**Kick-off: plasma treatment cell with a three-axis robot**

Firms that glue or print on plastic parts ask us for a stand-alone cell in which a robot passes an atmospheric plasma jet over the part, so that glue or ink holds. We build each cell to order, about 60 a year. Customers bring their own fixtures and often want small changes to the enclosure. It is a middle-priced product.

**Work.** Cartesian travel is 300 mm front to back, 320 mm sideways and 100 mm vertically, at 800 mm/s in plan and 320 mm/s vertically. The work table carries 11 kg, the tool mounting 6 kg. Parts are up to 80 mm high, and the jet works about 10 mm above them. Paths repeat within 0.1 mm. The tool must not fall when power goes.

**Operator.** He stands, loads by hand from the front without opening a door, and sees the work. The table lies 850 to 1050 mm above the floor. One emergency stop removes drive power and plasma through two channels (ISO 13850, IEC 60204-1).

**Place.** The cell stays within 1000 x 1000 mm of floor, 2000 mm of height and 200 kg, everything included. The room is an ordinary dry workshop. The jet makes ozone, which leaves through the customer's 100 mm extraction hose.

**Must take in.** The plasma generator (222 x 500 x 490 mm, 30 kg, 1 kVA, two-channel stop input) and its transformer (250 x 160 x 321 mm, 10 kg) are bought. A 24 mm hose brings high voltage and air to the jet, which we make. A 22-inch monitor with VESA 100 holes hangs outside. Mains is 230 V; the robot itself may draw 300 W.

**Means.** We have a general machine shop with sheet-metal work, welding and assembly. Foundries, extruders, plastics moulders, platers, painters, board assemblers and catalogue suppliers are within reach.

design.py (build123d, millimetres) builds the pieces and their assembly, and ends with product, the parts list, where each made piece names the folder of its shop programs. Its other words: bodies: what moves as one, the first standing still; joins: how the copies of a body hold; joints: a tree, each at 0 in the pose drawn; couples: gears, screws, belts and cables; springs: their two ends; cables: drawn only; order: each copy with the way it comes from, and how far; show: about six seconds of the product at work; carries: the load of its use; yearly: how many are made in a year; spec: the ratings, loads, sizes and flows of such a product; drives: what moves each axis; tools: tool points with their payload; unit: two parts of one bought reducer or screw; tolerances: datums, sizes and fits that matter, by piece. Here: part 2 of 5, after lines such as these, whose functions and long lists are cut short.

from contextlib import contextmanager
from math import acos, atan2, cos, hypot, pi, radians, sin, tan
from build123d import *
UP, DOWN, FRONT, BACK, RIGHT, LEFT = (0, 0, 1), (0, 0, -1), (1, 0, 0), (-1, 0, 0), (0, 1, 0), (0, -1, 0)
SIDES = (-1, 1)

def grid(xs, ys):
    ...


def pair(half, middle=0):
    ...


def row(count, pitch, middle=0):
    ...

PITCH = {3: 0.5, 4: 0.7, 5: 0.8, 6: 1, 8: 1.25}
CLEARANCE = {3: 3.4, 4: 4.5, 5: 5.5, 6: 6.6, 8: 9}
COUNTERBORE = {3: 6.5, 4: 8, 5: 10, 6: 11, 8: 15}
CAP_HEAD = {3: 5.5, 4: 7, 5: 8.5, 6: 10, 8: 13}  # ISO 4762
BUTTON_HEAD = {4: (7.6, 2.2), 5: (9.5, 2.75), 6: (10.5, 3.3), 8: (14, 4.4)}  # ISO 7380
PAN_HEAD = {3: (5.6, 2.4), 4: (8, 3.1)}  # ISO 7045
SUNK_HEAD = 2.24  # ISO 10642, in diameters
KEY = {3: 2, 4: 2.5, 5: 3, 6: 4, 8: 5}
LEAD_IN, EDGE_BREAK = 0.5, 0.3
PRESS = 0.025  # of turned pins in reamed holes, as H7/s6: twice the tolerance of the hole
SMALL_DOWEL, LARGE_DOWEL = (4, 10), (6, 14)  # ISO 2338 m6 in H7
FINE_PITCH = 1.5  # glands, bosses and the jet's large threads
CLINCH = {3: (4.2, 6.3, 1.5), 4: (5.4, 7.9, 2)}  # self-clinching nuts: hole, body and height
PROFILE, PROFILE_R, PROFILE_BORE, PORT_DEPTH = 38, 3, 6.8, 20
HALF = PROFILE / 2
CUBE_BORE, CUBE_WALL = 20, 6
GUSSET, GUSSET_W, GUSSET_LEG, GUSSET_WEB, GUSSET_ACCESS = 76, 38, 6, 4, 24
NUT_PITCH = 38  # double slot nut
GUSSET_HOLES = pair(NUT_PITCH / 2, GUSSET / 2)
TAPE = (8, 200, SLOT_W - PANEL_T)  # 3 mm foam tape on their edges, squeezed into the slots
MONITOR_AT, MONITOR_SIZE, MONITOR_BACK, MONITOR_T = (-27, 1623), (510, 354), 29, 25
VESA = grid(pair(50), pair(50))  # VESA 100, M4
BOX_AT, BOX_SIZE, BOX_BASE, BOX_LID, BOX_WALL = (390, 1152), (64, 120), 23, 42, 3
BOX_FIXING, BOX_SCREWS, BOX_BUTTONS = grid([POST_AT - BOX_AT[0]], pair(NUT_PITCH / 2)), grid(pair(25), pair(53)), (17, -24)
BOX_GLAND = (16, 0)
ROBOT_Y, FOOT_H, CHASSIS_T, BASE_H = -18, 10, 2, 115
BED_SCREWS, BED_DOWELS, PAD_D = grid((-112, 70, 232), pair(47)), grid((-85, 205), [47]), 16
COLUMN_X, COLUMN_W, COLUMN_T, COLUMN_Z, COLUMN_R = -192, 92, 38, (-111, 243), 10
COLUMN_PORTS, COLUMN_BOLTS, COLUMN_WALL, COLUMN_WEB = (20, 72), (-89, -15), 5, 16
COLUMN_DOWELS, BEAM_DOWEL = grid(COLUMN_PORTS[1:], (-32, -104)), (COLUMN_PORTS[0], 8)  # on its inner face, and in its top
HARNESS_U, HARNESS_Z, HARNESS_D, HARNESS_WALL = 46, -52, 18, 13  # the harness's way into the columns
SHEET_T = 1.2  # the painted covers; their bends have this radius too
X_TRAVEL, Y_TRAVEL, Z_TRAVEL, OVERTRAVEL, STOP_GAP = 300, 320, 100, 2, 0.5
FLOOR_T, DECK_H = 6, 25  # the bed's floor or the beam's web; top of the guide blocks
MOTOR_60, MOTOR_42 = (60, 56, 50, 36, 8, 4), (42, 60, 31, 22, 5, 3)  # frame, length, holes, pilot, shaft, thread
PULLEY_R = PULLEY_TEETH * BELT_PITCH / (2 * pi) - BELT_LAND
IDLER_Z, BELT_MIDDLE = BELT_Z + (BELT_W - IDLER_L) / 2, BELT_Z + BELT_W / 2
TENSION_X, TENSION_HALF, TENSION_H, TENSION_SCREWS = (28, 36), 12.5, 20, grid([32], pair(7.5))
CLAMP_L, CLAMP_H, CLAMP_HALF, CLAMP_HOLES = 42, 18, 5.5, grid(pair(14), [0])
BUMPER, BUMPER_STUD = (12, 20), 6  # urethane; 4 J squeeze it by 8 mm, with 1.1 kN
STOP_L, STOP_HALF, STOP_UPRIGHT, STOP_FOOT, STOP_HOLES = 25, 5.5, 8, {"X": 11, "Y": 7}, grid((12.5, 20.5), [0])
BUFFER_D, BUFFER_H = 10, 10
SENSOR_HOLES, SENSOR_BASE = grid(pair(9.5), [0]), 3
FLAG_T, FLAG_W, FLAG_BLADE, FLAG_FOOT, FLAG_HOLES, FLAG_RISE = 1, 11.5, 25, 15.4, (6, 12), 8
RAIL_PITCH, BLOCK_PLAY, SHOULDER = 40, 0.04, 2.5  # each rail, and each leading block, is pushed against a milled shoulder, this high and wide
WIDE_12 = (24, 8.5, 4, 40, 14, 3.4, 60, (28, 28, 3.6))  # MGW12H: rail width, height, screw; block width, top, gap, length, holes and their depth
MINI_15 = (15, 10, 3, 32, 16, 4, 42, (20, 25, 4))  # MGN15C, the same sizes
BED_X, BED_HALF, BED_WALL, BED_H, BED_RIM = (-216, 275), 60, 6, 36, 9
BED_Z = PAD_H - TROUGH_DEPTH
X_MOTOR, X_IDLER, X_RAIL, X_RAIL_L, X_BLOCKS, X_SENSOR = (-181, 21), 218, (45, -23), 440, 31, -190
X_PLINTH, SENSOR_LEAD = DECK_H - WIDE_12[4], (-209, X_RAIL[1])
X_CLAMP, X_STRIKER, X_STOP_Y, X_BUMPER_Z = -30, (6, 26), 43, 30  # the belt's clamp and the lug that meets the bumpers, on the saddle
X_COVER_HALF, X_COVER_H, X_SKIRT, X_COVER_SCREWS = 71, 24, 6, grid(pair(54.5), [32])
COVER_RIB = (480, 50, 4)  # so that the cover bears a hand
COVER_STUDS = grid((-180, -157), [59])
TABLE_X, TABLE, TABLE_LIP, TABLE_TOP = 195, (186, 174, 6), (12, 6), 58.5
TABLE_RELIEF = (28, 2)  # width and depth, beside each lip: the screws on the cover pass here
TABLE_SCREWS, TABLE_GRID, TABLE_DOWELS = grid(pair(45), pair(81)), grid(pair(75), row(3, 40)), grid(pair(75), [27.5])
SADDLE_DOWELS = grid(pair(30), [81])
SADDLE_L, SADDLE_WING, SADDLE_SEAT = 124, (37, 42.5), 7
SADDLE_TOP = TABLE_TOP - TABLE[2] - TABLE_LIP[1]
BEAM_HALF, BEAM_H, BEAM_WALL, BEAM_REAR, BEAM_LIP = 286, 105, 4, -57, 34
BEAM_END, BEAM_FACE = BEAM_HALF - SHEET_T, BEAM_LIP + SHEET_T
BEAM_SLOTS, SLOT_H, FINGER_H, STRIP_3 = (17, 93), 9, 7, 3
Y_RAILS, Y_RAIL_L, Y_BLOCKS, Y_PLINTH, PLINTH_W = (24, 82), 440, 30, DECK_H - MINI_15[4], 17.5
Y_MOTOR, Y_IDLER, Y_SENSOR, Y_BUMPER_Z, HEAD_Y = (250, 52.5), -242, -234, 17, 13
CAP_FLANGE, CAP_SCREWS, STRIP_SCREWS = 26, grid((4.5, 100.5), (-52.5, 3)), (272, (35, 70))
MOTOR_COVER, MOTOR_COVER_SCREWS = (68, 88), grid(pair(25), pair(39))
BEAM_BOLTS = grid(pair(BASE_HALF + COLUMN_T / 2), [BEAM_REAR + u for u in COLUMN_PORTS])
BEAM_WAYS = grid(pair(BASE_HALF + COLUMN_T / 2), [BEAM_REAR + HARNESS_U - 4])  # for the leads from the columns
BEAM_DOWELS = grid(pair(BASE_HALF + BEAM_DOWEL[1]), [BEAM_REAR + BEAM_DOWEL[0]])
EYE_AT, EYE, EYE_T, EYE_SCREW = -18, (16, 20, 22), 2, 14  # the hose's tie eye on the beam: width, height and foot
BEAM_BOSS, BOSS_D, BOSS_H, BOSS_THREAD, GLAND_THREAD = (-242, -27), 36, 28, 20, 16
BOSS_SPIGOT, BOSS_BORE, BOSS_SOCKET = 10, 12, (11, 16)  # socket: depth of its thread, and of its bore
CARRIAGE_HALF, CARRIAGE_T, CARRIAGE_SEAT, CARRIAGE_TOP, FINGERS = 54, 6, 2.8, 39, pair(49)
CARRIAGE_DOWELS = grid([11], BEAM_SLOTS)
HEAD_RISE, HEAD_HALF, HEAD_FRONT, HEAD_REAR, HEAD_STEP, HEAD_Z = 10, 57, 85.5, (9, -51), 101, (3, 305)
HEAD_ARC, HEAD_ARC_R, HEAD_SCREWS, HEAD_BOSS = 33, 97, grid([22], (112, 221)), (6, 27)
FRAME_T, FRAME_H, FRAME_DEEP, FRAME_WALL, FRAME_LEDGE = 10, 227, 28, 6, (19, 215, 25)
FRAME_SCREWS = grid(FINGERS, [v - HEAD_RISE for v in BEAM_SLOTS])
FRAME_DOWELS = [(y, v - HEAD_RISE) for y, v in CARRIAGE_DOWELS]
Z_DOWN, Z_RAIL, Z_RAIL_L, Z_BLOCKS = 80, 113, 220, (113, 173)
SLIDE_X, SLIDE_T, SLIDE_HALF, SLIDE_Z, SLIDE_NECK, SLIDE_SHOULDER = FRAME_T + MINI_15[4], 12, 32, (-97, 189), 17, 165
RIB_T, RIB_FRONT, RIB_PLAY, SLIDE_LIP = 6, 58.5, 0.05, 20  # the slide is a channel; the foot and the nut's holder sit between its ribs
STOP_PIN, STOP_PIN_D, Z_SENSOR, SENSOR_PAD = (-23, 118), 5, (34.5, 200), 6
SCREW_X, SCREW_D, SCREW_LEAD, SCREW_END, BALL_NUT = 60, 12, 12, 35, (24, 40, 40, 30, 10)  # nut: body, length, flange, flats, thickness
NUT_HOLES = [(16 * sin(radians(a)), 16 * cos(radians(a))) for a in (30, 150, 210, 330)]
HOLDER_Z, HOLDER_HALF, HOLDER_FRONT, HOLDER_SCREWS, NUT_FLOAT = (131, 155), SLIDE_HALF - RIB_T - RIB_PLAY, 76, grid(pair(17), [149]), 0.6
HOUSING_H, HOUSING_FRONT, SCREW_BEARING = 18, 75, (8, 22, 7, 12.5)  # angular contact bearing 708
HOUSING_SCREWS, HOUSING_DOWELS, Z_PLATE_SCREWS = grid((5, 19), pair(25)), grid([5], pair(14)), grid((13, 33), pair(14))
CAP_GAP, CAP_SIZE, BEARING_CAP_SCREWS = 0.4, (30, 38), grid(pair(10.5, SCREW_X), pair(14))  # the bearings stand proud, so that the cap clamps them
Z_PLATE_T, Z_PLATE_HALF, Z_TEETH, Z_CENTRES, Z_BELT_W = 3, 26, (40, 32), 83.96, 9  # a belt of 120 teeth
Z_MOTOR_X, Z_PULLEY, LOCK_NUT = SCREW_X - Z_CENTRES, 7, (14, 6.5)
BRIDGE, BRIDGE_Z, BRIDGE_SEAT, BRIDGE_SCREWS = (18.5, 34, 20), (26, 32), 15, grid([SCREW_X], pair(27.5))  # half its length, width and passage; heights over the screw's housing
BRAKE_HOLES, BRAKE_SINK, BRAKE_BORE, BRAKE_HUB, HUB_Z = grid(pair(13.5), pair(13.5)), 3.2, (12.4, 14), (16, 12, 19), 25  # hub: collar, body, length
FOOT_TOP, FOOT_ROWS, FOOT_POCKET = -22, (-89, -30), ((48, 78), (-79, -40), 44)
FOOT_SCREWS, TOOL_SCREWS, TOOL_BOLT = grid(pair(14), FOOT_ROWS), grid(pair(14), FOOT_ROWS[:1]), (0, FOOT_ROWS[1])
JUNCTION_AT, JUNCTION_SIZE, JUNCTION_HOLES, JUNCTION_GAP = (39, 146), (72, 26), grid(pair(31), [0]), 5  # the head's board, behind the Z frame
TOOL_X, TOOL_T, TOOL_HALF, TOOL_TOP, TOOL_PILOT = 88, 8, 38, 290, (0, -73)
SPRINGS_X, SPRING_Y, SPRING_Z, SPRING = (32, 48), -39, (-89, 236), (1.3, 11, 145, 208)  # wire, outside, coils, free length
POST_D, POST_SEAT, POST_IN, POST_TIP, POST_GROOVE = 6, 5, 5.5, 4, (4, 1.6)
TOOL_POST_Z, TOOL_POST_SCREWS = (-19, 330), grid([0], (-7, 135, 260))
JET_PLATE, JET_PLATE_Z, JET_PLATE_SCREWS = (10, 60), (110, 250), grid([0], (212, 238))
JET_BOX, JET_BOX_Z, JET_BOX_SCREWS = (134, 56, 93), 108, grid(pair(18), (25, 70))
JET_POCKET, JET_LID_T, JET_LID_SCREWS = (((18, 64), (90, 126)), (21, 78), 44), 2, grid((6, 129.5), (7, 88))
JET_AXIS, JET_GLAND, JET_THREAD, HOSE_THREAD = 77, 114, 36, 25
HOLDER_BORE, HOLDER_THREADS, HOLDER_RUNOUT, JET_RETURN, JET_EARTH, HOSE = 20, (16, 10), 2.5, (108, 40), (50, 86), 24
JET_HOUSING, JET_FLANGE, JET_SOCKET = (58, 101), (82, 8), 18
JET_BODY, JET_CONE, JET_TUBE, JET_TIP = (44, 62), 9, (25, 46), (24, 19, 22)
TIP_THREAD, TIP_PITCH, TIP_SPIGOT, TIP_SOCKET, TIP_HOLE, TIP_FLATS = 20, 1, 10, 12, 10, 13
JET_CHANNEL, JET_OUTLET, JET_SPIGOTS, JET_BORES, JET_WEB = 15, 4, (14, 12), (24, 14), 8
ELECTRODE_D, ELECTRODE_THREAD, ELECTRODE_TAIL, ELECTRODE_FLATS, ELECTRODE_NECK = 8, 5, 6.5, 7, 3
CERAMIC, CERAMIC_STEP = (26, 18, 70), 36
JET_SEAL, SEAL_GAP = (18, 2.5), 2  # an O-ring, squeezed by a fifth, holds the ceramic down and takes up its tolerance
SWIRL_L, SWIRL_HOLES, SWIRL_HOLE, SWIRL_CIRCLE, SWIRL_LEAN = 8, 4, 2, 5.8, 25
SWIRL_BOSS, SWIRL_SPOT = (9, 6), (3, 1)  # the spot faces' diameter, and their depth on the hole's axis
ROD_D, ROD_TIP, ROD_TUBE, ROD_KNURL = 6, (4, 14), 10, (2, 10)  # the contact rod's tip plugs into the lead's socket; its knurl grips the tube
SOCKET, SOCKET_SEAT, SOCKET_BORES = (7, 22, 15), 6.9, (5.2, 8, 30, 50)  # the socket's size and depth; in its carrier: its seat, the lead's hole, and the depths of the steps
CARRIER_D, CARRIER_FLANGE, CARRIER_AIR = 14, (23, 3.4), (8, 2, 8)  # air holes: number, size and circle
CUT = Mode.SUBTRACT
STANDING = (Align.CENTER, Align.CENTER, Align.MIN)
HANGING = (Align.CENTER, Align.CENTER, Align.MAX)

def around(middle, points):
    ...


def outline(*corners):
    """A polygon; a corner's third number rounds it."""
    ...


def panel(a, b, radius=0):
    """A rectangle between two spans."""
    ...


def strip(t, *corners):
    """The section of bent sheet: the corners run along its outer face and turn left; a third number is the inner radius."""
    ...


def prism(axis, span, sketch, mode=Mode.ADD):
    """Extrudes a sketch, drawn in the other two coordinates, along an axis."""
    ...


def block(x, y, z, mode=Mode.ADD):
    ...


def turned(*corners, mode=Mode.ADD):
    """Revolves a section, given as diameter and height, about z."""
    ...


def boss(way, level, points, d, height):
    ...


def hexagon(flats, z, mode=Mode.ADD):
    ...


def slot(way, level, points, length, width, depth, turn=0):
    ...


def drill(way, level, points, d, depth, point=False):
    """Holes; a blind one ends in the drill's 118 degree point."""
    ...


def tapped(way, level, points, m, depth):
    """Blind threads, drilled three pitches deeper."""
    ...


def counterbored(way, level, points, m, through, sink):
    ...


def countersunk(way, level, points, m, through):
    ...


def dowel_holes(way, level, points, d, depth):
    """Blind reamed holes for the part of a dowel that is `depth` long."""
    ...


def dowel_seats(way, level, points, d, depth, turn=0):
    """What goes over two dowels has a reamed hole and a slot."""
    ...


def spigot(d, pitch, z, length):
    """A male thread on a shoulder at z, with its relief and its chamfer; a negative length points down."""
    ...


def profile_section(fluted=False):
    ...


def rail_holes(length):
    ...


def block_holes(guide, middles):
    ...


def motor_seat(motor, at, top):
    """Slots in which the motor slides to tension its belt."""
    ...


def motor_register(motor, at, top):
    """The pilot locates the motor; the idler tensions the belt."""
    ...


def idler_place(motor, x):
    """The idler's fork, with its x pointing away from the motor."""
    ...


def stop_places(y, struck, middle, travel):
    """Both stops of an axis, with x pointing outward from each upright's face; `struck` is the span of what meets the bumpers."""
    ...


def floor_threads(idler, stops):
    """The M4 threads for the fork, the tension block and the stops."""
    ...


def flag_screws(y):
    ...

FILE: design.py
def make_tension_block():
    with BuildPart() as lug:  # the screw through it draws the fork back
        block(TENSION_X, pair(TENSION_HALF), (FLOOR_T, FLOOR_T + TENSION_H))
        drill(UP, FLOOR_T + TENSION_H, TENSION_SCREWS, CLEARANCE[4], TENSION_H)
        drill(FRONT, TENSION_X[1], [(0, BELT_MIDDLE)], CLEARANCE[4], TENSION_X[1] - TENSION_X[0])
    return lug.part


def end_stop(height, foot):
    """Carries a bumper at a height, in line with the travel."""
    with BuildPart() as stop:
        block((0, STOP_UPRIGHT), pair(STOP_HALF), (FLOOR_T, height + BUMPER[0] / 2))
        block((0, STOP_L), pair(STOP_HALF), (FLOOR_T, FLOOR_T + foot))
        drill(UP, FLOOR_T + foot, STOP_HOLES, CLEARANCE[4], foot)
        drill(BACK, 0, [(0, height)], 4, STOP_UPRIGHT)
    return stop.part


def make_x_stop():
    return end_stop(X_BUMPER_Z, STOP_FOOT["X"])


def make_y_stop():
    return end_stop(Y_BUMPER_Z, STOP_FOOT["Y"])


def make_home_flag():
    with BuildPart() as flag:
        prism("z", (-FLAG_RISE, FLAG_W - FLAG_RISE), strip(FLAG_T, (0, FLAG_BLADE), (0, 0, FLAG_T), (FLAG_FOOT, 0)))
        drill(LEFT, 0, grid(FLAG_HOLES, [0]), CLEARANCE[3], FLAG_T)
    return flag.part


# ======== X unit

X_MIDDLE = TABLE_X - X_TRAVEL / 2
X_FORK, X_STOPS = idler_place(X_MOTOR, X_IDLER), stop_places(X_STOP_Y, X_STRIKER, X_MIDDLE, X_TRAVEL)
X_CLAMP_AT = (X_CLAMP, X_MOTOR[1])
X_BLOCK_HOLES = block_holes(WIDE_12, grid(pair(X_BLOCKS), [X_RAIL[1]]))


def bed_section(stock=0):
    inner, rim, (datum, free) = BED_HALF - BED_WALL, BED_HALF - BED_RIM, pair(WIDE_12[0] / 2, X_RAIL[1])
    wall = [(BED_HALF, 0, 1), (BED_HALF, BED_H, 1), (rim, BED_H, 1), (rim, BED_H - 8, 1), (inner, BED_H - 12, 2), (inner, FLOOR_T, 2)]
    seat = [(free + 1, FLOOR_T, 1), (free + 1, X_PLINTH + stock), (datum + stock, X_PLINTH + stock), (datum + stock, X_PLINTH + SHOULDER),
            (datum - SHOULDER, X_PLINTH + SHOULDER), (datum - SHOULDER, FLOOR_T, 1)]
    return outline(*wall, *seat, *[(-y, z, r) for y, z, r in reversed(wall)])


def make_x_bed():
    with BuildPart() as bed:
        prism("x", BED_X, bed_section())
        motor_register(MOTOR_60, X_MOTOR, FLOOR_T)
        drill(UP, X_PLINTH, around(X_RAIL, grid(rail_holes(X_RAIL_L), [0])), 4, X_PLINTH)
        drill(UP, X_PLINTH, around((X_SENSOR, X_RAIL[1]), SENSOR_HOLES), 3, X_PLINTH)
        drill(UP, X_PLINTH, [SENSOR_LEAD], 6.6, X_PLINTH)
        drill(UP, FLOOR_T, BED_SCREWS, CLEARANCE[4], FLOOR_T)
        floor_threads(X_FORK, X_STOPS)
        dowel_seats(DOWN, 0, BED_DOWELS, LARGE_DOWEL[0], FLOOR_T)
        for way, end in zip((BACK, FRONT), BED_X):
            tapped(way, end, X_COVER_SCREWS, 3, 8)
    return bed.part


def make_x_cover():
    t, top, foot = SHEET_T, X_COVER_H - BED_Z, 0.5 - BED_Z
    rear, front, half = BED_X[0] - t, BED_X[1] + t, X_COVER_HALF
    with BuildPart() as cover:
        prism("y", pair(half - 2 * t), strip(t, (front, foot), (front, top, t), (rear, top, t), (rear, foot)))
        prism("x", (rear + 2 * t, front - 2 * t), strip(t, (half, top - X_SKIRT), (half, top, t), (-half, top, t), (-half, top - X_SKIRT)))
        for x in (rear, front - t):  # the ends are as wide as the skirts
            block((x, x + t), pair(half), (foot, top - 3 * t))
        drill(FRONT, front, X_COVER_SCREWS, CLEARANCE[3], front - rear)
        drill(UP, top, COVER_STUDS, CLINCH[3][0], t)
    return cover.part


def make_cover_rib():
    with BuildPart() as rib:
        Box(*COVER_RIB)
    return rib.part


def make_saddle():
    half, ends, (low, high) = SADDLE_L / 2, TABLE[1] / 2, SADDLE_WING
    left, right = pair(WIDE_12[3] / 2, X_RAIL[1])
    lip, (rear, front), reach = left - SHOULDER, pair(CLAMP_L / 2 + 1, X_CLAMP), X_MOTOR[1] + PULLEY_R
    with BuildPart() as saddle:  # between the side slots
        prism("z", (low, SADDLE_TOP), panel(pair(half), pair(ends), 2))
        block(pair(half), pair(X_COVER_HALF + 2), (high, SADDLE_TOP), CUT)  # passes under the cover's skirts
        prism("z", (DECK_H, low), outline((-half, lip), (half, lip), (half, right), (front, right, 8), (front, reach, 3), (rear, reach, 3), (rear, right, 8), (-half, right)))
        block(pair(half), (lip, left), (DECK_H - SHOULDER, DECK_H))  # the blocks' shoulder
        prism("z", (DECK_H, low), panel(X_STRIKER, pair(BUMPER[0] / 2 + 1, X_STOP_Y), 1))
        counterbored(UP, high, X_BLOCK_HOLES, 3, high - DECK_H, high - DECK_H - SADDLE_SEAT)
        counterbored(UP, high, around(X_CLAMP_AT, CLAMP_HOLES), 4, high - DECK_H, high - DECK_H - SADDLE_SEAT)
        drill(UP, SADDLE_TOP, TABLE_SCREWS, 4, SADDLE_TOP - low)
        dowel_holes(UP, SADDLE_TOP, SADDLE_DOWELS, SMALL_DOWEL[0], SMALL_DOWEL[1] / 2)
        tapped(BACK, -half, flag_screws(X_RAIL[1]), 3, 6)
    return saddle.part


def make_table():
    (long, wide, t), (lip, drop), (relief, deep) = TABLE, TABLE_LIP, TABLE_RELIEF
    with BuildPart() as table:
        prism("z", (-t - drop, 0), panel(pair(long / 2), pair(wide / 2), 1))
        block(pair(long / 2), pair(wide / 2 - lip), (-t - drop, -t), CUT)
        for y in pair(wide / 2 - lip - relief / 2):
            block(pair(long / 2), pair(relief / 2, y), (-t, deep - t), CUT)
        counterbored(UP, 0, TABLE_SCREWS, 4, t + drop, 4.4)
        dowel_seats(DOWN, -t - drop, SADDLE_DOWELS, SMALL_DOWEL[0], SMALL_DOWEL[1] / 2)
        drill(UP, 0, TABLE_GRID, 4, t)  # M4 for fixtures
        drill(UP, 0, TABLE_DOWELS, 5, t)  # 5 H7 for their dowels
    return table.part


# ======== Bridge and Y unit

def column_section(side):
    """x runs from the column's rear edge, y from its inner face outward."""
    grooves = [corner for u in (30, 62) for corner in ((u - 1.5, 0), (u - 1, 1.5), (u + 1, 1.5), (u + 1.5, 0))]
    webs = [COLUMN_WALL] + [u + half for u in COLUMN_PORTS for half in pair(COLUMN_WEB / 2)] + [COLUMN_W - COLUMN_WALL]
    with BuildSketch() as section:
        add(outline((0, 0, 1), *grooves, (COLUMN_W, 0, 1), (COLUMN_W, COLUMN_T, COLUMN_R), (0, COLUMN_T, 1)))
        for span in zip(webs[::2], webs[1::2]):
            add(panel(span, (COLUMN_WALL, COLUMN_T - COLUMN_WALL), 3), mode=CUT)
        with Locations(*grid(COLUMN_PORTS, [COLUMN_T / 2])):
            Circle(2.5, mode=CUT)  # ports for M6
    return section.sketch if side > 0 else mirror(section.sketch, Plane.XZ, mode=Mode.PRIVATE)


def column(side):
    section, out = column_section(side), (0, side, 0)
    with BuildPart() as part:
        prism("z", COLUMN_Z, section)
        counterbored(out, side * COLUMN_T, grid(COLUMN_PORTS, COLUMN_BOLTS), 8, COLUMN_T, 10)
        drill(UP, COLUMN_Z[1], grid(COLUMN_PORTS, [side * COLUMN_T / 2]), 6, PORT_DEPTH)
        drill((0, -side, 0), 0, [(HARNESS_U, HARNESS_Z)], HARNESS_D, COLUMN_WALL)
        dowel_seats((0, -side, 0), 0, COLUMN_DOWELS, LARGE_DOWEL[0], LARGE_DOWEL[1] / 2, 90)
        dowel_holes(UP, COLUMN_Z[1], [(BEAM_DOWEL[0], side * BEAM_DOWEL[1])], LARGE_DOWEL[0], LARGE_DOWEL[1] - BEAM_WALL)
    return part.part


def make_left_column():
    return column(-1)


def make_right_column():
    return column(1)


Y_FORK, Y_STOPS = idler_place(Y_MOTOR, Y_IDLER), stop_places(Y_MOTOR[1], pair(CLAMP_L / 2), 0, Y_TRAVEL)
Y_CLAMP_AT = (0, Y_MOTOR[1])
Y_BLOCK_HOLES = [block_holes(MINI_15, grid(pair(Y_BLOCKS), [v])) for v in Y_RAILS]
Y_DATUMS = (Y_RAILS[0] - MINI_15[0] / 2, Y_RAILS[1] + MINI_15[0] / 2)  # both rails' shoulders are milled in one set-up
Y_PLINTHS = ((Y_DATUMS[0], Y_DATUMS[0] + PLINTH_W), (Y_DATUMS[1] - PLINTH_W, Y_DATUMS[1]))
BOLT_RELIEFS, RELIEF_SLOT = grid([x for x, _ in BEAM_BOLTS[::2]], (Y_DATUMS[0] + 3.3, Y_DATUMS[1] - 3.3)), (12, 12)  # the columns' screws pass the shoulders here
STRIP_SPAN_Y = (BEAM_SLOTS[0] + SLOT_H / 2, BEAM_SLOTS[1] - SLOT_H / 2)
WEB_LEAD, LEAD_HOLE = (-255.5, 25), 9  # the home sensor's lead goes through the web here


def beam_section(stock=0):
    wall, top, port = BEAM_WALL, BEAM_H - BEAM_WALL, 9
    lower, upper, lip = BEAM_SLOTS[0] - SLOT_H / 2, BEAM_SLOTS[1] + SLOT_H / 2, BEAM_LIP - 2.5
    seats = [corner for a, b in Y_PLINTHS for corner in ((a, FLOOR_T), (a, Y_PLINTH + stock), (b, Y_PLINTH + stock), (b, FLOOR_T))]
    first, last = [[(datum + side * SHOULDER, FLOOR_T), (datum + side * SHOULDER, Y_PLINTH + SHOULDER), (datum - side * stock, Y_PLINTH + SHOULDER), (datum - side * stock, Y_PLINTH + stock)]
                   for side, datum in zip(SIDES, Y_DATUMS)]
    seats = first + seats[2:-2] + last[::-1]
    rear, ports = BEAM_REAR + wall, BEAM_REAR + port
    with BuildSketch() as section:
        add(outline((0, BEAM_REAR, 1), (BEAM_H, BEAM_REAR, 1), (BEAM_H, BEAM_LIP, 2), (upper, BEAM_LIP), (upper, lip), (top, lip, 1), (top, FLOOR_T, 2),
                    *reversed(seats), (wall, FLOOR_T, 2), (wall, lip, 1), (lower, lip), (lower, BEAM_LIP), (0, BEAM_LIP, 2)))
        add(outline((port, rear, 1), (BEAM_H - port, rear, 1), (BEAM_H - port, ports, 3), (top, ports, 1), (top, 0, 2), (wall, 0, 2), (wall, ports, 1), (port, ports, 3)),
            mode=CUT)
    return section.sketch


def beam_window():
    return panel(pair(31, Y_MOTOR[0]), pair(32, Y_MOTOR[1]), 6)


def make_beam():
    with BuildPart() as beam:
        prism("x", pair(BEAM_END), beam_section())
        motor_register(MOTOR_60, Y_MOTOR, Y_PLINTH)
        slot(UP, Y_PLINTH + SHOULDER, BOLT_RELIEFS, *RELIEF_SLOT, SHOULDER)
        prism("z", (BEAM_REAR, BEAM_REAR + BEAM_WALL), beam_window(), CUT)  # the motor goes in here
        drill(DOWN, BEAM_REAR, around(Y_MOTOR, MOTOR_COVER_SCREWS), 3, BEAM_WALL)
        drill(UP, Y_PLINTH, grid(rail_holes(Y_RAIL_L), Y_RAILS) + around((Y_SENSOR, Y_RAILS[0]), SENSOR_HOLES), 3, Y_PLINTH)
        floor_threads(Y_FORK, Y_STOPS)
        dowel_seats(LEFT, 0, BEAM_DOWELS, LARGE_DOWEL[0], BEAM_WALL)
        drill(UP, Y_PLINTH, [WEB_LEAD], LEAD_HOLE, Y_PLINTH)
        drill(RIGHT, BEAM_H, [(EYE_AT, BEAM_REAR + EYE_T + EYE_SCREW)], 4, BEAM_WALL)
        drill(LEFT, 0, BEAM_BOLTS, CLEARANCE[6], BEAM_WALL)
        drill(RIGHT, BEAM_H, BEAM_BOLTS, COUNTERBORE[6], BEAM_WALL)  # the key's way to the columns' screws
        drill(LEFT, 0, BEAM_WAYS, HARNESS_D, BEAM_WALL)
        drill(RIGHT, BEAM_H, [BEAM_BOSS], BOSS_THREAD + 0.5, BEAM_WALL)
        for side in SIDES:
            tapped((side, 0, 0), side * BEAM_END, CAP_SCREWS, 3, 8)
    return beam.part


def make_beam_cap():
    t = SHEET_T
    with BuildPart() as cap:
        prism("y", pair(BEAM_H / 2), strip(t, (t, BEAM_REAR), (t, BEAM_FACE + t, t), (t - CAP_FLANGE, BEAM_FACE + t)))
        drill(FRONT, t, around((-BEAM_H / 2, 0), CAP_SCREWS), CLEARANCE[3], t)
        drill(UP, BEAM_FACE + t, grid([STRIP_SCREWS[0] - BEAM_END], [v - BEAM_H / 2 for v in STRIP_SCREWS[1]]), CLEARANCE[3], t)
    return cap.part


def make_hose_eye():
    wide, high, foot = EYE
    with BuildPart() as eye:
        prism("y", pair(wide / 2), strip(EYE_T, (0, high), (0, 0, EYE_T), (foot, 0)))
        drill(UP, EYE_T, [(EYE_SCREW, 0)], CLEARANCE[4], EYE_T)
        drill(BACK, 0, [(0, high - 6)], 6, EYE_T)
    return eye.part


def make_beam_strip():
    with BuildPart() as cover:
        block(pair(BEAM_END - 1.5), STRIP_SPAN_Y, (-STRIP_3, 0))
        drill(UP, 0, grid(pair(STRIP_SCREWS[0]), STRIP_SCREWS[1]), 3, STRIP_3)
    return cover.part


def make_motor_cover():
    with BuildPart() as cover:
        with BuildSketch():
            RectangleRounded(*MOTOR_COVER, 3)
            with Locations(*MOTOR_COVER_SCREWS):
                Circle(CLEARANCE[3] / 2, mode=CUT)
        extrude(amount=SHEET_T)
    return cover.part


def make_y_carriage():
    top = DECK_H + CARRIAGE_T
    datum = Y_RAILS[0] - MINI_15[3] / 2
    span = (datum - 2, Y_RAILS[1] + MINI_15[3] / 2 + 1)
    with BuildPart() as carriage:
        prism("z", (DECK_H, top), panel(pair(CARRIAGE_HALF), span, 2))
        block(pair(CARRIAGE_HALF - 2), (span[0], datum), (DECK_H - SHOULDER, DECK_H))  # the lower blocks' shoulder
        for v in BEAM_SLOTS:  # fingers, which reach through the beam's slots
            for x in (pair(15), pair(4.5, FINGERS[0]), pair(4.5, FINGERS[1])):
                block(x, pair(FINGER_H / 2, v), (top, CARRIAGE_TOP))
        drill(UP, CARRIAGE_TOP, grid(FINGERS, BEAM_SLOTS), 4, CARRIAGE_TOP - DECK_H)
        dowel_holes(UP, CARRIAGE_TOP, CARRIAGE_DOWELS, SMALL_DOWEL[0], SMALL_DOWEL[1] / 2)
        counterbored(UP, top, sum(Y_BLOCK_HOLES, []), 3, CARRIAGE_T, CARRIAGE_T - CARRIAGE_SEAT)  # the upper blocks are screwed on once they run on their rail
        countersunk(UP, top, around(Y_CLAMP_AT, CLAMP_HOLES), 4, CARRIAGE_T)
        tapped(BACK, -CARRIAGE_HALF, flag_screws(Y_RAILS[0]), 3, 6)
    return carriage.part


def make_gland_boss():
    core, end, floor = GLAND_THREAD - FINE_PITCH, BOSS_H - BOSS_SOCKET[0], BOSS_H - BOSS_SOCKET[1]
    with BuildPart() as part:
        turned((BOSS_BORE, -BOSS_SPIGOT), *reversed(spigot(BOSS_THREAD, FINE_PITCH, 0, -BOSS_SPIGOT)), (BOSS_D, 0), (BOSS_D, BOSS_H - 1),
               (BOSS_D - 2, BOSS_H), (GLAND_THREAD, BOSS_H), (GLAND_THREAD, end), (core, end), (core, floor), (BOSS_BORE, floor))
    return part.part


# ======== Head and Z unit

FRAME_HALF, SLIDE_FACE, HOUSING_TOP = HEAD_HALF - SHEET_T, SLIDE_X + SLIDE_T, FRAME_H + HOUSING_H
Z_REACH = OVERTRAVEL + STOP_GAP + (STOP_PIN_D + BUFFER_D) / 2
Z_BUFFERS = grid([STOP_PIN[0]], (STOP_PIN[1] - Z_DOWN - Z_REACH, STOP_PIN[1] + Z_TRAVEL - Z_DOWN + Z_REACH))
Z_BLOCK_HOLES = [(y, z) for z, y in block_holes(MINI_15, grid(Z_BLOCKS, [0]))]
Z_RAIL_HOLES = grid([0], [Z_RAIL + z for z in rail_holes(Z_RAIL_L)])
Z_SENSOR_HOLES = [(Z_SENSOR[0] + y, Z_SENSOR[1] + z) for z, y in SENSOR_HOLES]
JUNCTION_SCREWS = [(JUNCTION_AT[0] + y, JUNCTION_AT[1] + z) for z, y in JUNCTION_HOLES]
Z_FLAG_SCREWS = grid([SLIDE_X + FLAG_W - FLAG_RISE], [Z_SENSOR[0] + FLAG_T / 2 - hole for hole in FLAG_HOLES])


def make_z_frame():
    inner, (ledge, ledge_z, ledge_x), rail = FRAME_HALF - FRAME_WALL, FRAME_LEDGE, -MINI_15[0] / 2
    with BuildPart() as frame:
        block((0, FRAME_T), pair(FRAME_HALF), (0, FRAME_H))
        block((FRAME_T, FRAME_T + SHOULDER), (rail - SHOULDER, rail), (0, ledge_z - 15))  # the rail's shoulder
        for s in SIDES:  # a wall for the cover, and a ledge for the screw's housing, behind the springs
            prism("x", (FRAME_T, ledge_x), outline((s * FRAME_HALF, HEAD_STEP), (s * FRAME_HALF, FRAME_H), (s * ledge, FRAME_H), (s * ledge, ledge_z),
                                                   (s * inner, ledge_z, 6), (s * inner, HEAD_STEP)))
            block((ledge_x, FRAME_DEEP), (s * inner, s * FRAME_HALF), (HEAD_STEP, FRAME_H))
            drill((0, s, 0), s * FRAME_HALF, HEAD_SCREWS[:1], 3, FRAME_WALL)
            tapped((0, s, 0), s * FRAME_HALF, HEAD_SCREWS[1:], 3, 7)
        edge, foot = Z_SENSOR[0] - 7.5, Z_SENSOR[1] - 14  # this pad brings the home sensor's slot over the flag
        prism("x", (FRAME_T, FRAME_T + SENSOR_PAD), outline((ledge, FRAME_H), (ledge, ledge_z), (edge, ledge_z, 6), (edge, foot, 2), (inner, foot, 6), (inner, HEAD_STEP),
                                                            (FRAME_HALF, HEAD_STEP), (FRAME_HALF, FRAME_H)))
        drill(FRONT, FRAME_T, FRAME_SCREWS, CLEARANCE[4], FRAME_T)
        drill(FRONT, FRAME_T, Z_RAIL_HOLES + JUNCTION_SCREWS, 3, FRAME_T)
        tapped(FRONT, FRAME_T + SENSOR_PAD, Z_SENSOR_HOLES, 3, 8)
        drill(FRONT, FRAME_T, Z_BUFFERS, 4, FRAME_T)
        dowel_seats(BACK, 0, FRAME_DOWELS, SMALL_DOWEL[0], SMALL_DOWEL[1] / 2, 90)
        dowel_holes(UP, FRAME_H, HOUSING_DOWELS, SMALL_DOWEL[0], SMALL_DOWEL[1] / 2)
        tapped(UP, FRAME_H, HOUSING_SCREWS[:2], 4, 10)
        drill(UP, FRAME_H, HOUSING_SCREWS[2:], 4, FRAME_H - ledge_z)
    return frame.part


def post_holes(xs, z):
    drill(LEFT, -SLIDE_HALF, grid(xs, [z]), POST_SEAT, POST_IN + 1.5, point=True)

def make_z_slide():
    bottom, top, datum = *SLIDE_Z, -MINI_15[3] / 2
    with BuildPart() as slide:
        prism("x", (SLIDE_X, SLIDE_FACE), outline((-SLIDE_HALF, bottom), (SLIDE_HALF, bottom), (SLIDE_HALF, SLIDE_SHOULDER), (SLIDE_NECK, SLIDE_SHOULDER, 2.6),
                                                  (SLIDE_NECK, top), (-SLIDE_HALF, top)))
        for side in SIDES:
            block((SLIDE_FACE, RIB_FRONT), (side * SLIDE_HALF, side * (SLIDE_HALF - RIB_T)), (bottom, SLIDE_SHOULDER))
        for z in Z_BLOCKS:  # the blocks' shoulders
            block((SLIDE_X - SHOULDER, SLIDE_X), (datum - SHOULDER, datum), pair(SLIDE_LIP / 2, z))
        counterbored(FRONT, SLIDE_FACE, Z_BLOCK_HOLES, 3, SLIDE_T, SLIDE_T - SADDLE_SEAT)
        counterbored(BACK, SLIDE_X, HOLDER_SCREWS + FOOT_SCREWS, 5, SLIDE_T, 5.5)
        drill(BACK, SLIDE_X, [STOP_PIN], STOP_PIN_D, SLIDE_T)
        tapped(UP, SLIDE_SHOULDER, Z_FLAG_SCREWS, 3, 6)
        post_holes(SPRINGS_X[:1], SPRING_Z[0])
        drill(LEFT, -SLIDE_HALF, grid(SPRINGS_X[1:], SPRING_Z[:1]), POST_SEAT, RIB_T)
    return slide.part


def make_nut_holder():
    with BuildPart() as holder:
        prism("z", HOLDER_Z, outline((SLIDE_FACE, -HOLDER_HALF), (HOLDER_FRONT, -HOLDER_HALF, 6), (HOLDER_FRONT, HOLDER_HALF, 6), (SLIDE_FACE, HOLDER_HALF)))
        drill(UP, HOLDER_Z[1], [(SCREW_X, 0)], BALL_NUT[0] + NUT_FLOAT, HOLDER_Z[1] - HOLDER_Z[0])  # the nut finds the screw's line before it is tightened
        tapped(DOWN, HOLDER_Z[0], around((SCREW_X, 0), NUT_HOLES), 4, 9)
        tapped(BACK, SLIDE_FACE, HOLDER_SCREWS, 5, 11)
    return holder.part


def make_screw_housing():
    _, outer, wide, _ = SCREW_BEARING
    with BuildPart() as housing:
        prism("z", (FRAME_H, HOUSING_TOP), outline((0, -SLIDE_HALF), (HOUSING_FRONT, -SLIDE_HALF, 8), (HOUSING_FRONT, SLIDE_HALF, 8), (0, SLIDE_HALF)))
        drill(UP, HOUSING_TOP, [(SCREW_X, 0)], outer, 2 * wide - CAP_GAP)  # 22 H7 for the pair of bearings
        drill(UP, HOUSING_TOP, [(SCREW_X, 0)], outer - 3.5, HOUSING_H)
        with Locations((SCREW_X, 0, HOUSING_TOP)):
            Cone(outer / 2, outer / 2 + LEAD_IN, LEAD_IN, align=HANGING, mode=CUT)
        counterbored(UP, HOUSING_TOP, HOUSING_SCREWS, 4, HOUSING_H, HOUSING_H - 8)
        tapped(UP, HOUSING_TOP, Z_PLATE_SCREWS, 4, 9)
        tapped(UP, HOUSING_TOP, BEARING_CAP_SCREWS, 3, 8)
        tapped(UP, HOUSING_TOP, BRIDGE_SCREWS, 4, 11)
        dowel_seats(DOWN, FRAME_H, HOUSING_DOWELS, SMALL_DOWEL[0], SMALL_DOWEL[1] / 2, 90)
        post_holes(SPRINGS_X, SPRING_Z[1])
    return housing.part


def make_z_motor_plate():
    with BuildPart() as plate:
        prism("z", (0, Z_PLATE_T), panel((Z_MOTOR_X - 24, Z_PLATE_SCREWS[-1][0] + 7), pair(Z_PLATE_HALF), 3))
        motor_seat(MOTOR_42, (Z_MOTOR_X, 0), Z_PLATE_T)
        drill(UP, Z_PLATE_T, Z_PLATE_SCREWS, CLEARANCE[4], Z_PLATE_T)
    return plate.part


def make_bearing_cap():
    with BuildPart() as cap:  # bears on the outer ring only
        prism("z", (0, Z_PLATE_T), panel(pair(CAP_SIZE[0] / 2, SCREW_X), pair(CAP_SIZE[1] / 2), 3))
        drill(UP, Z_PLATE_T, [(SCREW_X, 0)], SCREW_BEARING[1] - 3, Z_PLATE_T)
        drill(UP, Z_PLATE_T, BEARING_CAP_SCREWS, CLEARANCE[3], Z_PLATE_T)
    return cap.part


def make_brake_bridge():
    (long, wide, passage), (low, high) = BRIDGE, [HOUSING_TOP + z for z in BRIDGE_Z]
    with BuildPart() as part:  # carries the screw's brake; the Z belt runs through it
        prism("z", (HOUSING_TOP, high), panel(pair(long, SCREW_X), pair(wide), 8))
        block(pair(long, SCREW_X), pair(passage), (HOUSING_TOP, low), CUT)
        drill(UP, high, [(SCREW_X, 0)], BRAKE_HUB[0] + 1, high - low)
        counterbored(UP, high, BRIDGE_SCREWS, 4, high - HOUSING_TOP, high - HOUSING_TOP - BRIDGE_SEAT)
        counterbored(DOWN, low, around((SCREW_X, 0), BRAKE_HOLES), 3, high - low, BRAKE_SINK)
    return part.part


def make_slide_foot():
    x, z, deep = FOOT_POCKET
    with BuildPart() as foot:
        block((SLIDE_FACE, TOOL_X), pair(HOLDER_HALF), (SLIDE_Z[0], FOOT_TOP))
        prism("y", (HOLDER_HALF - deep, HOLDER_HALF), panel(x, z, 8), CUT)
        tapped(BACK, SLIDE_FACE, FOOT_SCREWS, 5, 12)
        tapped(FRONT, TOOL_X, TOOL_SCREWS, 5, 12)
        tapped(FRONT, TOOL_X, [TOOL_BOLT], 6, 14)
    return foot.part


def make_tool_plate():
    with BuildPart() as plate:
        block((0, TOOL_T), pair(TOOL_HALF), (SLIDE_Z[0], TOOL_TOP))
        countersunk(FRONT, TOOL_T, TOOL_SCREWS, 5, TOOL_T)
        drill(FRONT, TOOL_T, [TOOL_BOLT], CLEARANCE[6], TOOL_T)
        drill(FRONT, TOOL_T, [TOOL_PILOT], 7, TOOL_T)
        counterbored(BACK, 0, TOOL_POST_SCREWS, 6, TOOL_T, 3.4)
    return plate.part


POST_OUT = -SPRING_Y - SLIDE_HALF


def make_spring_post():
    d, seat, root, (near, far), tip = POST_D, POST_SEAT + PRESS, POST_GROOVE[0], pair(POST_GROOVE[1] / 2, POST_OUT), POST_OUT + POST_TIP
    with BuildPart() as post:  # pressed in up to its shoulder; the spring's hook lies in the groove
        turned((0, -POST_IN), (seat - 0.8, -POST_IN), (seat, 0.6 - POST_IN), (seat, 0), (d, 0), (d, near), (root, near), (root, far), (d, far),
               (d, tip - 0.4), (d - 0.8, tip), (0, tip))
    return post.part


SPRING_L = SPRING_Z[1] - SPRING_Z[0] - POST_D


def make_balance_spring():
    wire, outside, *_ = SPRING
    with BuildPart() as spring:
        turned((outside - 2 * wire, 0), (outside, 0), (outside, SPRING_L), (outside - 2 * wire, SPRING_L))
    return spring.part


def head_plan(rear, inset=0):
    """The head's outline from above: two sides and the bowed front, each corner with its radius."""
    apex = HEAD_FRONT + HEAD_ARC_R * (1 / cos(radians(HEAD_ARC)) - 1)
    corner = apex - HEAD_HALF * tan(radians(HEAD_ARC))
    return [(rear, -HEAD_HALF), (corner, -HEAD_HALF, 3 - inset), (apex, 0, HEAD_ARC_R - inset), (corner, HEAD_HALF, 3 - inset), (rear, HEAD_HALF)]


def make_head_cover():
    t, (lower, upper), top = SHEET_T, HEAD_REAR, HEAD_Z[1] - SHEET_T
    with BuildPart() as cover:
        prism("z", (HEAD_Z[0], top), strip(t, *head_plan(upper + t, t)))
        prism("y", pair(HEAD_HALF), outline((upper, 0), (lower, 0), (lower, HEAD_STEP, 3), (upper, HEAD_STEP)), CUT)  # over the beam
        prism("y", pair(HEAD_HALF), outline((upper, top - 3 * t), (upper + 3 * t, top), (upper, top)), CUT)  # for the lid's bend
        drill(RIGHT, HEAD_HALF, HEAD_SCREWS, CLEARANCE[3], 2 * HEAD_HALF)
    return cover.part


def make_head_lid():
    t, rear, top = SHEET_T, HEAD_REAR[1], HEAD_Z[1]
    with BuildPart() as lid:
        prism("z", (top - t, top), outline(*head_plan(rear + 3 * t)))
        prism("y", pair(HEAD_HALF), strip(t, (rear + 3 * t, top), (rear, top, t), (rear, HEAD_STEP)))
        drill(UP, top, [HEAD_BOSS], BOSS_THREAD + 0.5, t)
    return lid.part


# ======== The jet and its holder

def make_tool_post():
    with BuildPart() as post:
        prism("z", TOOL_POST_Z, profile_section())
    return post.part


def make_jet_plate():
    t, wide = JET_PLATE
    with BuildPart() as plate:
        block((0, t), pair(wide / 2), JET_PLATE_Z)
        counterbored(FRONT, t, JET_PLATE_SCREWS, 6, t, 4)
        countersunk(BACK, 0, around((0, JET_BOX_Z), JET_BOX_SCREWS), 5, t)
    return plate.part


def make_jet_holder():
    (long, wide, high), (spans, z, deep) = JET_BOX, JET_POCKET
    with BuildPart() as holder:
        prism("y", pair(wide / 2), panel((0, long), (0, high), 1))
        for x in spans:  # the arc's return is joined in the front pocket
            prism("y", (-wide / 2, deep - wide / 2), panel(x, z, 8), CUT)
        tapped(LEFT, deep - wide / 2, [JET_RETURN], 4, 7)
        tapped(RIGHT, wide / 2, [JET_EARTH], 4, 8)  # the protective earth has a screw of its own
        drill(UP, high, [(JET_AXIS, 0)], HOLDER_BORE, high)  # air and the contact rod pass here, shut off from the pockets
        for way, level, d, depth in zip((DOWN, UP), (0, high), (JET_THREAD, HOSE_THREAD), HOLDER_THREADS):
            drill(way, level, [(JET_AXIS, 0)], d, depth)
            drill(way, level, [(JET_AXIS, 0)], d - FINE_PITCH, depth + HOLDER_RUNOUT)
        drill(UP, high, [(JET_GLAND, 0)], BOSS_THREAD, high - z[1] + 3)
        tapped(BACK, 0, JET_BOX_SCREWS, 5, 12)
        tapped(LEFT, -wide / 2, JET_LID_SCREWS, 3, 6)
    return holder.part


def make_holder_lid():
    with BuildPart() as lid:
        prism("y", (-JET_LID_T, 0), panel((0, JET_BOX[0]), (0, JET_BOX[2]), 1))
        drill(RIGHT, 0, JET_LID_SCREWS, CLEARANCE[3], JET_LID_T)
    return lid.part


def make_jet_housing():
    (d, long), (flange, t) = JET_HOUSING, JET_FLANGE
    core, floor, top, (wide, narrow) = JET_THREAD - FINE_PITCH, JET_SOCKET - long, JET_SPIGOTS[0], JET_BORES
    with BuildPart() as housing:
        turned((JET_THREAD, -long), (flange - 1, -long), (flange, 0.5 - long), (flange, t - 0.5 - long), (flange - 1, t - long), (d, t - long),
               (d, -0.5), (d - 1, 0), *spigot(JET_THREAD, FINE_PITCH, 0, top), (wide, top), (wide, floor + JET_WEB), (narrow, floor + JET_WEB), (narrow, floor),
               (core, floor), (core, top - long), (JET_THREAD, top - long))
    return housing.part


BODY_END = -JET_BODY[1] - JET_CONE - JET_TUBE[1]
CERAMIC_SEAT = JET_SOCKET - SEAL_GAP - CERAMIC[2]


def make_jet_body():
    (d, long), tube, top = JET_BODY, JET_TUBE[0], JET_SPIGOTS[1]
    with BuildPart() as body:  # z = 0 at the housing's underside
        turned((JET_CHANNEL, BODY_END - TIP_SPIGOT), *reversed(spigot(TIP_THREAD, TIP_PITCH, BODY_END, -TIP_SPIGOT)), (tube - 0.6, BODY_END), (tube, BODY_END + 0.3),
               (tube, -long - JET_CONE), (d, -long), (d, -0.5), (d - 1, 0), *spigot(JET_THREAD, FINE_PITCH, 0, top),
               (CERAMIC[0] + 1.2, top), (CERAMIC[0] + 0.2, top - 0.5), (CERAMIC[0] + 0.2, CERAMIC_SEAT), (JET_CHANNEL, CERAMIC_SEAT))
    return body.part


MOUTH_FLANGE = (18, 5)


def make_tip_nut():
    d, long, flats = JET_TIP
    seat = -TIP_SPIGOT - MOUTH_FLANGE[1] + 0.2
    with BuildPart() as nut:  # z = 0 at its top, 0.2 under the body's shoulder, so that it clamps the mouthpiece
        turned((TIP_HOLE, -long), (d - 3, -long), (d, 1.5 - long), (d, 0), (TIP_THREAD, 0), (TIP_THREAD, -TIP_SOCKET), (TIP_THREAD - TIP_PITCH, -TIP_SOCKET),
               (TIP_THREAD - TIP_PITCH, seat), (TIP_HOLE, seat))
        with PolarLocations(flats / 2, 6):
            block((0, d), pair(d / 2), (-long, TIP_FLATS - long), CUT)
    return nut.part


def make_mouthpiece():
    (flange, t), long, neck = MOUTH_FLANGE, JET_TIP[1] - TIP_SPIGOT + 0.2, TIP_HOLE + PRESS
    with BuildPart() as mouth:  # pressed into the tip nut and changed with it, so that it can't go in the wrong way round
        turned((JET_OUTLET, -long), (neck - 0.6, -long), (neck, 0.5 - long), (neck, -t), (flange, -t), (flange, 0), (JET_CHANNEL, 0), (JET_OUTLET, -t))
    return mouth.part


def swirl_holes():
    return [Rot(0, 0, 360 * k / SWIRL_HOLES) * Pos(SWIRL_CIRCLE, 0, SWIRL_L / 2) * Rot(SWIRL_LEAN, 0, 0) for k in range(SWIRL_HOLES)]


SWIRL_REACH = SWIRL_L / 2 / cos(radians(SWIRL_LEAN))  # along a hole, from its middle to a face


def make_swirl_ring():
    d, (boss_d, boss_h), (spot_d, spot_deep) = CERAMIC[1] - 0.1, SWIRL_BOSS, SWIRL_SPOT
    with BuildPart() as ring:  # the electrode screws in from below, and the contact rod from above
        turned((ELECTRODE_THREAD, 0), (d - 0.6, 0), (d, 0.3), (d, SWIRL_L - 0.3), (d - 0.6, SWIRL_L), (boss_d, SWIRL_L), (boss_d, SWIRL_L + boss_h), (ELECTRODE_THREAD, SWIRL_L + boss_h))
        with Locations(*swirl_holes()):  # slanted, so that the air swirls round the arc
            Cylinder(SWIRL_HOLE / 2, 2 * SWIRL_L, mode=CUT)
            with Locations((0, 0, spot_deep - SWIRL_REACH)):  # a spot face, on which the drill starts square
                Cylinder(spot_d / 2, SWIRL_L, align=HANGING, mode=CUT)
    return ring.part


def make_electrode():
    with BuildPart() as pin:  # z = 0 under the swirl ring
        turned((0, -20), (1.6, -20), (ELECTRODE_D, -8), (ELECTRODE_D, 0),
               *spigot(ELECTRODE_THREAD, PITCH[ELECTRODE_THREAD], 0, ELECTRODE_TAIL), (0, ELECTRODE_TAIL))
        for side in SIDES:  # for a spanner
            block((side * ELECTRODE_FLATS / 2, side * ELECTRODE_D), pair(ELECTRODE_D), (-20, -ELECTRODE_NECK), CUT)
    return pin.part


ROD_FOOT = CERAMIC_SEAT + CERAMIC_STEP + SWIRL_L + SWIRL_BOSS[1]
CARRIER_Z = JET_HOUSING[1] + JET_BOX[2] - HOLDER_THREADS[1] - HOLDER_RUNOUT
ROD_L = CARRIER_Z - SOCKET_BORES[2] - 2 - ROD_FOOT


def make_contact_rod():
    tip, top = ROD_TIP[0] - 0.02, ROD_L + ROD_TIP[1]
    with BuildPart() as rod:  # z = 0 on the swirl ring; it comes out of its socket as the jet's body is unscrewed
        turned((0, -ELECTRODE_TAIL), *reversed(spigot(ELECTRODE_THREAD, PITCH[ELECTRODE_THREAD], 0, -ELECTRODE_TAIL)), (ROD_D, 0), (ROD_D, ROD_L),
               (tip, ROD_L), (tip, top - 1.5), (tip - 1.6, top), (0, top))
    return rod.part


def make_socket_carrier():
    (flange, t), (lead, shoulder, step_down, long), (count, hole, circle) = CARRIER_FLANGE, SOCKET_BORES, CARRIER_AIR
    skirt = ROD_TUBE + 0.4
    with BuildPart() as carrier:  # the hose fitting holds its flange down, and its shoulder takes the lead's pull
        turned((lead, t), (flange, t), (flange, 0), (CARRIER_D, 0), (CARRIER_D, -long), (skirt + 1.6, -long), (skirt, 1.5 - long), (skirt, -step_down),
               (SOCKET_SEAT, -step_down), (SOCKET_SEAT, -shoulder), (lead, -shoulder))
        with Locations((0, 0, t)), PolarLocations(circle, count):
            Cylinder(hole / 2, t, align=HANGING, mode=CUT)
    return carrier.part


SLEEVE_L = CERAMIC[2] + SEAL_GAP - CERAMIC_STEP - SWIRL_L


def make_insulating_sleeve():
    with BuildPart() as sleeve:  # holds the swirl ring on its seat
        turned((JET_CHANNEL, 0), (CERAMIC[1] - 0.2, 0), (CERAMIC[1] - 0.2, SLEEVE_L), (JET_CHANNEL, SLEEVE_L))
    return sleeve.part


# ======== Bought parts

def shank(m, length, top=0):
    return [(0, -length), (m - 1.2 * PITCH[m], -length), (m, 0.6 * PITCH[m] - length), (m, top)]


def make_screw(standard, m, length):
    with BuildPart() as screw:
        if standard == "ISO4762":
            turned(*shank(m, length), (CAP_HEAD[m], 0), (CAP_HEAD[m], 0.9 * m), (0.9 * CAP_HEAD[m], m), (0, m))
            hexagon(KEY[m] * 1.22, (0.45 * m, m), CUT)
        elif standard == "ISO7380":
            d, k = BUTTON_HEAD[m]
            turned(*shank(m, length), (d, 0), (d, 0.15 * k), (0.72 * d, 0.75 * k, 0.3 * d), (0.47 * d, k), (0, k))
            hexagon(KEY[m], (0.35 * k, k), CUT)
        elif standard == "ISO10642":
            turned(*shank(m, length, (1 - SUNK_HEAD) * m / 2), (SUNK_HEAD * m, 0), (0, 0))
            hexagon(KEY[m], (-0.4 * m, 0), CUT)
        elif standard == "ISO7045":
            d, k = PAN_HEAD[m]
            turned(*shank(m, length), (d, 0), (d, k, 0.55 * k), (0, k))
            for a, b in ((0.5 * m, 0.12 * m), (0.12 * m, 0.5 * m)):
                block(pair(a), pair(b), (0.4 * k, k), CUT)
        else:  # ISO4026
            turned(*shank(m, length), (0, 0))
            hexagon(m / 2, (-length / 2, 0), CUT)
    return screw.part


def make_nut(m, flats, high):
    with BuildPart() as nut:
        hexagon(flats, (0, high))
        drill(UP, high, [(0, 0)], m, high)
    return nut.part


def make_ring(bore, outside, z):
    """Washers, standoffs, buffers, bearing rings and the like."""
    with BuildPart() as ring:
        turned((bore, z[0]), (outside, z[0]), (outside, z[1]), (bore, z[1]))
    return ring.part


def make_pin(d, length):
    with BuildPart() as pin:
        turned((0, 0), (0.8 * d, 0), (d, 0.1 * d), (d, length - 0.1 * d), (0.8 * d, length), (0, length))
    return pin.part


def make_clinch_nut(m):
    hole, body, high = CLINCH[m]
    with BuildPart() as nut:
        turned((m, -0.9), (hole, -0.9), (hole, 0), (body, 0), (body, high), (m, high))
    return nut.part


def make_corner_cube():
    with BuildPart() as cube:
        Box(PROFILE, PROFILE, PROFILE)
        fillet(cube.edges().filter_by(Axis.Z), PROFILE_R)
        for way in (FRONT, RIGHT, UP):
            drill(way, HALF, [(0, 0)], CUBE_BORE, PROFILE - CUBE_WALL)
            drill(way, HALF, [(0, 0)], CLEARANCE[8], PROFILE)
    return cube.part


def gusset_section():
    hollow = GUSSET - GUSSET_WEB * 2 ** 0.5
    with BuildSketch() as section:
        add(outline((0, 0, 1), (GUSSET, 0, 1), (GUSSET, GUSSET_LEG, 1), (GUSSET_LEG, GUSSET, 1), (0, GUSSET, 1)))
        add(outline((GUSSET_LEG, GUSSET_LEG, 3), (hollow, GUSSET_LEG, 1.5), (GUSSET_LEG, hollow, 1.5)), mode=CUT)
    return section.sketch


def make_gusset():
    slope = Plane(origin=((GUSSET + GUSSET_LEG) / 2, (GUSSET + GUSSET_LEG) / 2, 0), x_dir=(1, -1, 0), z_dir=(1, 1, 0))
    with BuildPart() as gusset:
        prism("z", pair(GUSSET_W / 2), gusset_section())
        for way in (LEFT, BACK):
            drill(way, 0, grid(GUSSET_HOLES, [0]), CLEARANCE[6], GUSSET_LEG)
        with Locations(slope):  # each of the two openings lets the key reach two screws
            with Locations(*grid(pair(NUT_PITCH / 2 ** 0.5), [0])):
                Cylinder(GUSSET_ACCESS / 2, GUSSET_WEB + 1, align=HANGING, mode=CUT)
    return gusset.part


def make_slot_nut(holes):
    edge = [(4.35, -6.4), (6.75, -4), (6.75, 0), (3.9, 0), (3.9, 1.2)]
    with BuildPart() as nut:  # z = 0 under the slot's lips
        prism("x", (holes[0] - 11, holes[-1] + 11), outline(*edge, *[(-y, z) for y, z in reversed(edge)]))
        drill(UP, 1.2, grid(holes, [0]), 6, 7.6)
    return nut.part


def make_plug(d, head, ribs, slits=0):
    """A thin cap; each rib, at its depth under the head, is 0.6 larger than the hole."""
    shank, long = d - 0.2, max(ribs) + 1.5
    teeth = [corner for z in reversed(ribs) for corner in ((shank, -z - 1.5), (d + 0.6, -z), (shank, -z))]
    with BuildPart() as plug:
        turned((d - 2, -long), *teeth, (shank, 0), (head, 0), (head, 0.4), (head - 2, 0.8), (0, 0.8), (0, -0.4), (d - 2, -0.4))
        for k in range(slits):  # these leave fingers, which bend
            with Locations(Rot(0, 0, 180 / slits * k) * Pos(0, 0, -0.4)):
                Box(head, 1, long, align=HANGING, mode=CUT)
    return plug.part


def make_levelling_foot():
    with BuildPart() as foot:
        turned((0, 0), (29, 0), (30, 0.5), (30, 5, 2), (15, 7), (14, 13), (8, 13), (8, 42), (6.5, 43), (0, 43))
    return foot.part


def make_rubber_foot():
    with BuildPart() as foot:
        turned((4.3, 0), (20, 0), (17, -FOOT_H, 1), (9, -FOOT_H), (9, -3), (4.3, -3))
    return foot.part


def make_foam_tape():
    with BuildPart() as tape:
        Box(*TAPE, align=STANDING)
    return tape.part


def make_grommet(d, wall, grip):
    with BuildPart() as grommet:  # soft, 0.4 tight in its hole, and with a lip behind it
        turned((d - 2 * wall, -grip - 2), (d - 0.6, -grip - 2), (d + 1.4, -grip), (d + 0.4, -grip), (d + 0.4, 0), (d + 6, 0), (d + 5, 2), (d - 2 * wall, 2, 1.5))
    return grommet.part


def make_gland(thread, cable, high, spiral=0):
    flats = thread + 3.5
    with BuildPart() as gland:
        turned((cable, -8), (thread - 1.4, -8), (thread, -7.3), (thread, 0), (flats - 1, 0), (flats - 1, high, 4), (cable, high))
        for z in ((0, 0.22 * high), (0.3 * high, 0.62 * high)):
            hexagon(flats, z)
        if spiral:
            turned((cable, high - 6), (cable + 6, high - 6), (cable + 3, high + spiral), (cable, high + spiral))
            for z in row(spiral // 11, 11, high + spiral / 2):
                with Locations((0, 0, z)):
                    Torus(cable / 2 + 3.5, 3.4)
        drill(UP, high + spiral, [(0, 0)], cable, high + spiral + 8)
    return gland.part


def make_hose_fitting():
    with BuildPart() as fitting:
        turned((18, -9), (HOSE_THREAD - 1.4, -9), (HOSE_THREAD, -8.3), (HOSE_THREAD, 0), (29, 0), (29, 26), (HOSE, 26), (HOSE, 8), (18, 8))
        hexagon(30, (0, 7))
        drill(UP, 8, [(0, 0)], 18, 8)
    return fitting.part


def make_monitor():
    wide, high = MONITOR_SIZE
    face = MONITOR_BACK + MONITOR_T
    with BuildPart() as monitor:
        prism("x", (MONITOR_BACK, face), panel(pair(wide / 2), pair(high / 2), 4))
        chamfer(monitor.edges().group_by(Axis.X)[-1], 1.5)
        prism("x", (0, MONITOR_BACK), panel(pair(160), (-140, 110), 20))
        block((face - 3, face), pair(wide / 2 - 17), (33 - high / 2, high / 2 - 19), CUT)  # the screen
        boss(FRONT, face, grid(row(5, 18, wide / 2 - 90), [14 - high / 2]), 7, 1)  # keys
        block(pair(5, face - MONITOR_T / 2), (-wide / 2, 3 - wide / 2), (25 - high / 2, 85 - high / 2), CUT)  # the bay of the side sockets
        drill(BACK, 0, VESA, 4, 10)
    return monitor.part


def station_shell(x, hollow):
    (wide, high), wall = BOX_SIZE, BOX_WALL
    prism("x", x, panel(pair(wide / 2), pair(high / 2), 4))
    prism("x", hollow, panel(pair(wide / 2 - wall), pair(high / 2 - wall), 2), CUT)
    boss(FRONT, x[0], BOX_SCREWS, 11, x[1] - x[0])


def make_station_base():
    with BuildPart() as base:
        station_shell((0, BOX_BASE), (2 * BOX_WALL, BOX_BASE))
        drill(BACK, 0, BOX_FIXING, CLEARANCE[6], 2 * BOX_WALL)
        drill(FRONT, BOX_BASE, BOX_SCREWS, 4, 14)
    return base.part


def make_station_lid():
    with BuildPart() as lid:
        station_shell((0, BOX_LID), (0, BOX_LID - BOX_WALL))
        counterbored(FRONT, BOX_LID, BOX_SCREWS, 4, BOX_LID, BOX_LID - 10)
        drill(FRONT, BOX_LID, grid([0], BOX_BUTTONS), 22.4, BOX_WALL)  # IEC 60947-5-1, 22 mm
        drill(DOWN, -BOX_SIZE[1] / 2, [BOX_GLAND], BOSS_THREAD + 0.5, BOX_WALL)
        drill(UP, BOX_SIZE[1] / 2, [BOX_GLAND], BOSS_THREAD + 4, BOX_WALL / 2)  # the knock-out for a second gland
    return lid.part


def make_button(d, high):
    with BuildPart() as button:
        turned((0, -28), (22, -28), (22, 0), (28, 0), (28, 5), (d - 4, 5), (d - 4, 7), (d, 7), (d, high, 2), (0, high))
    return button.part
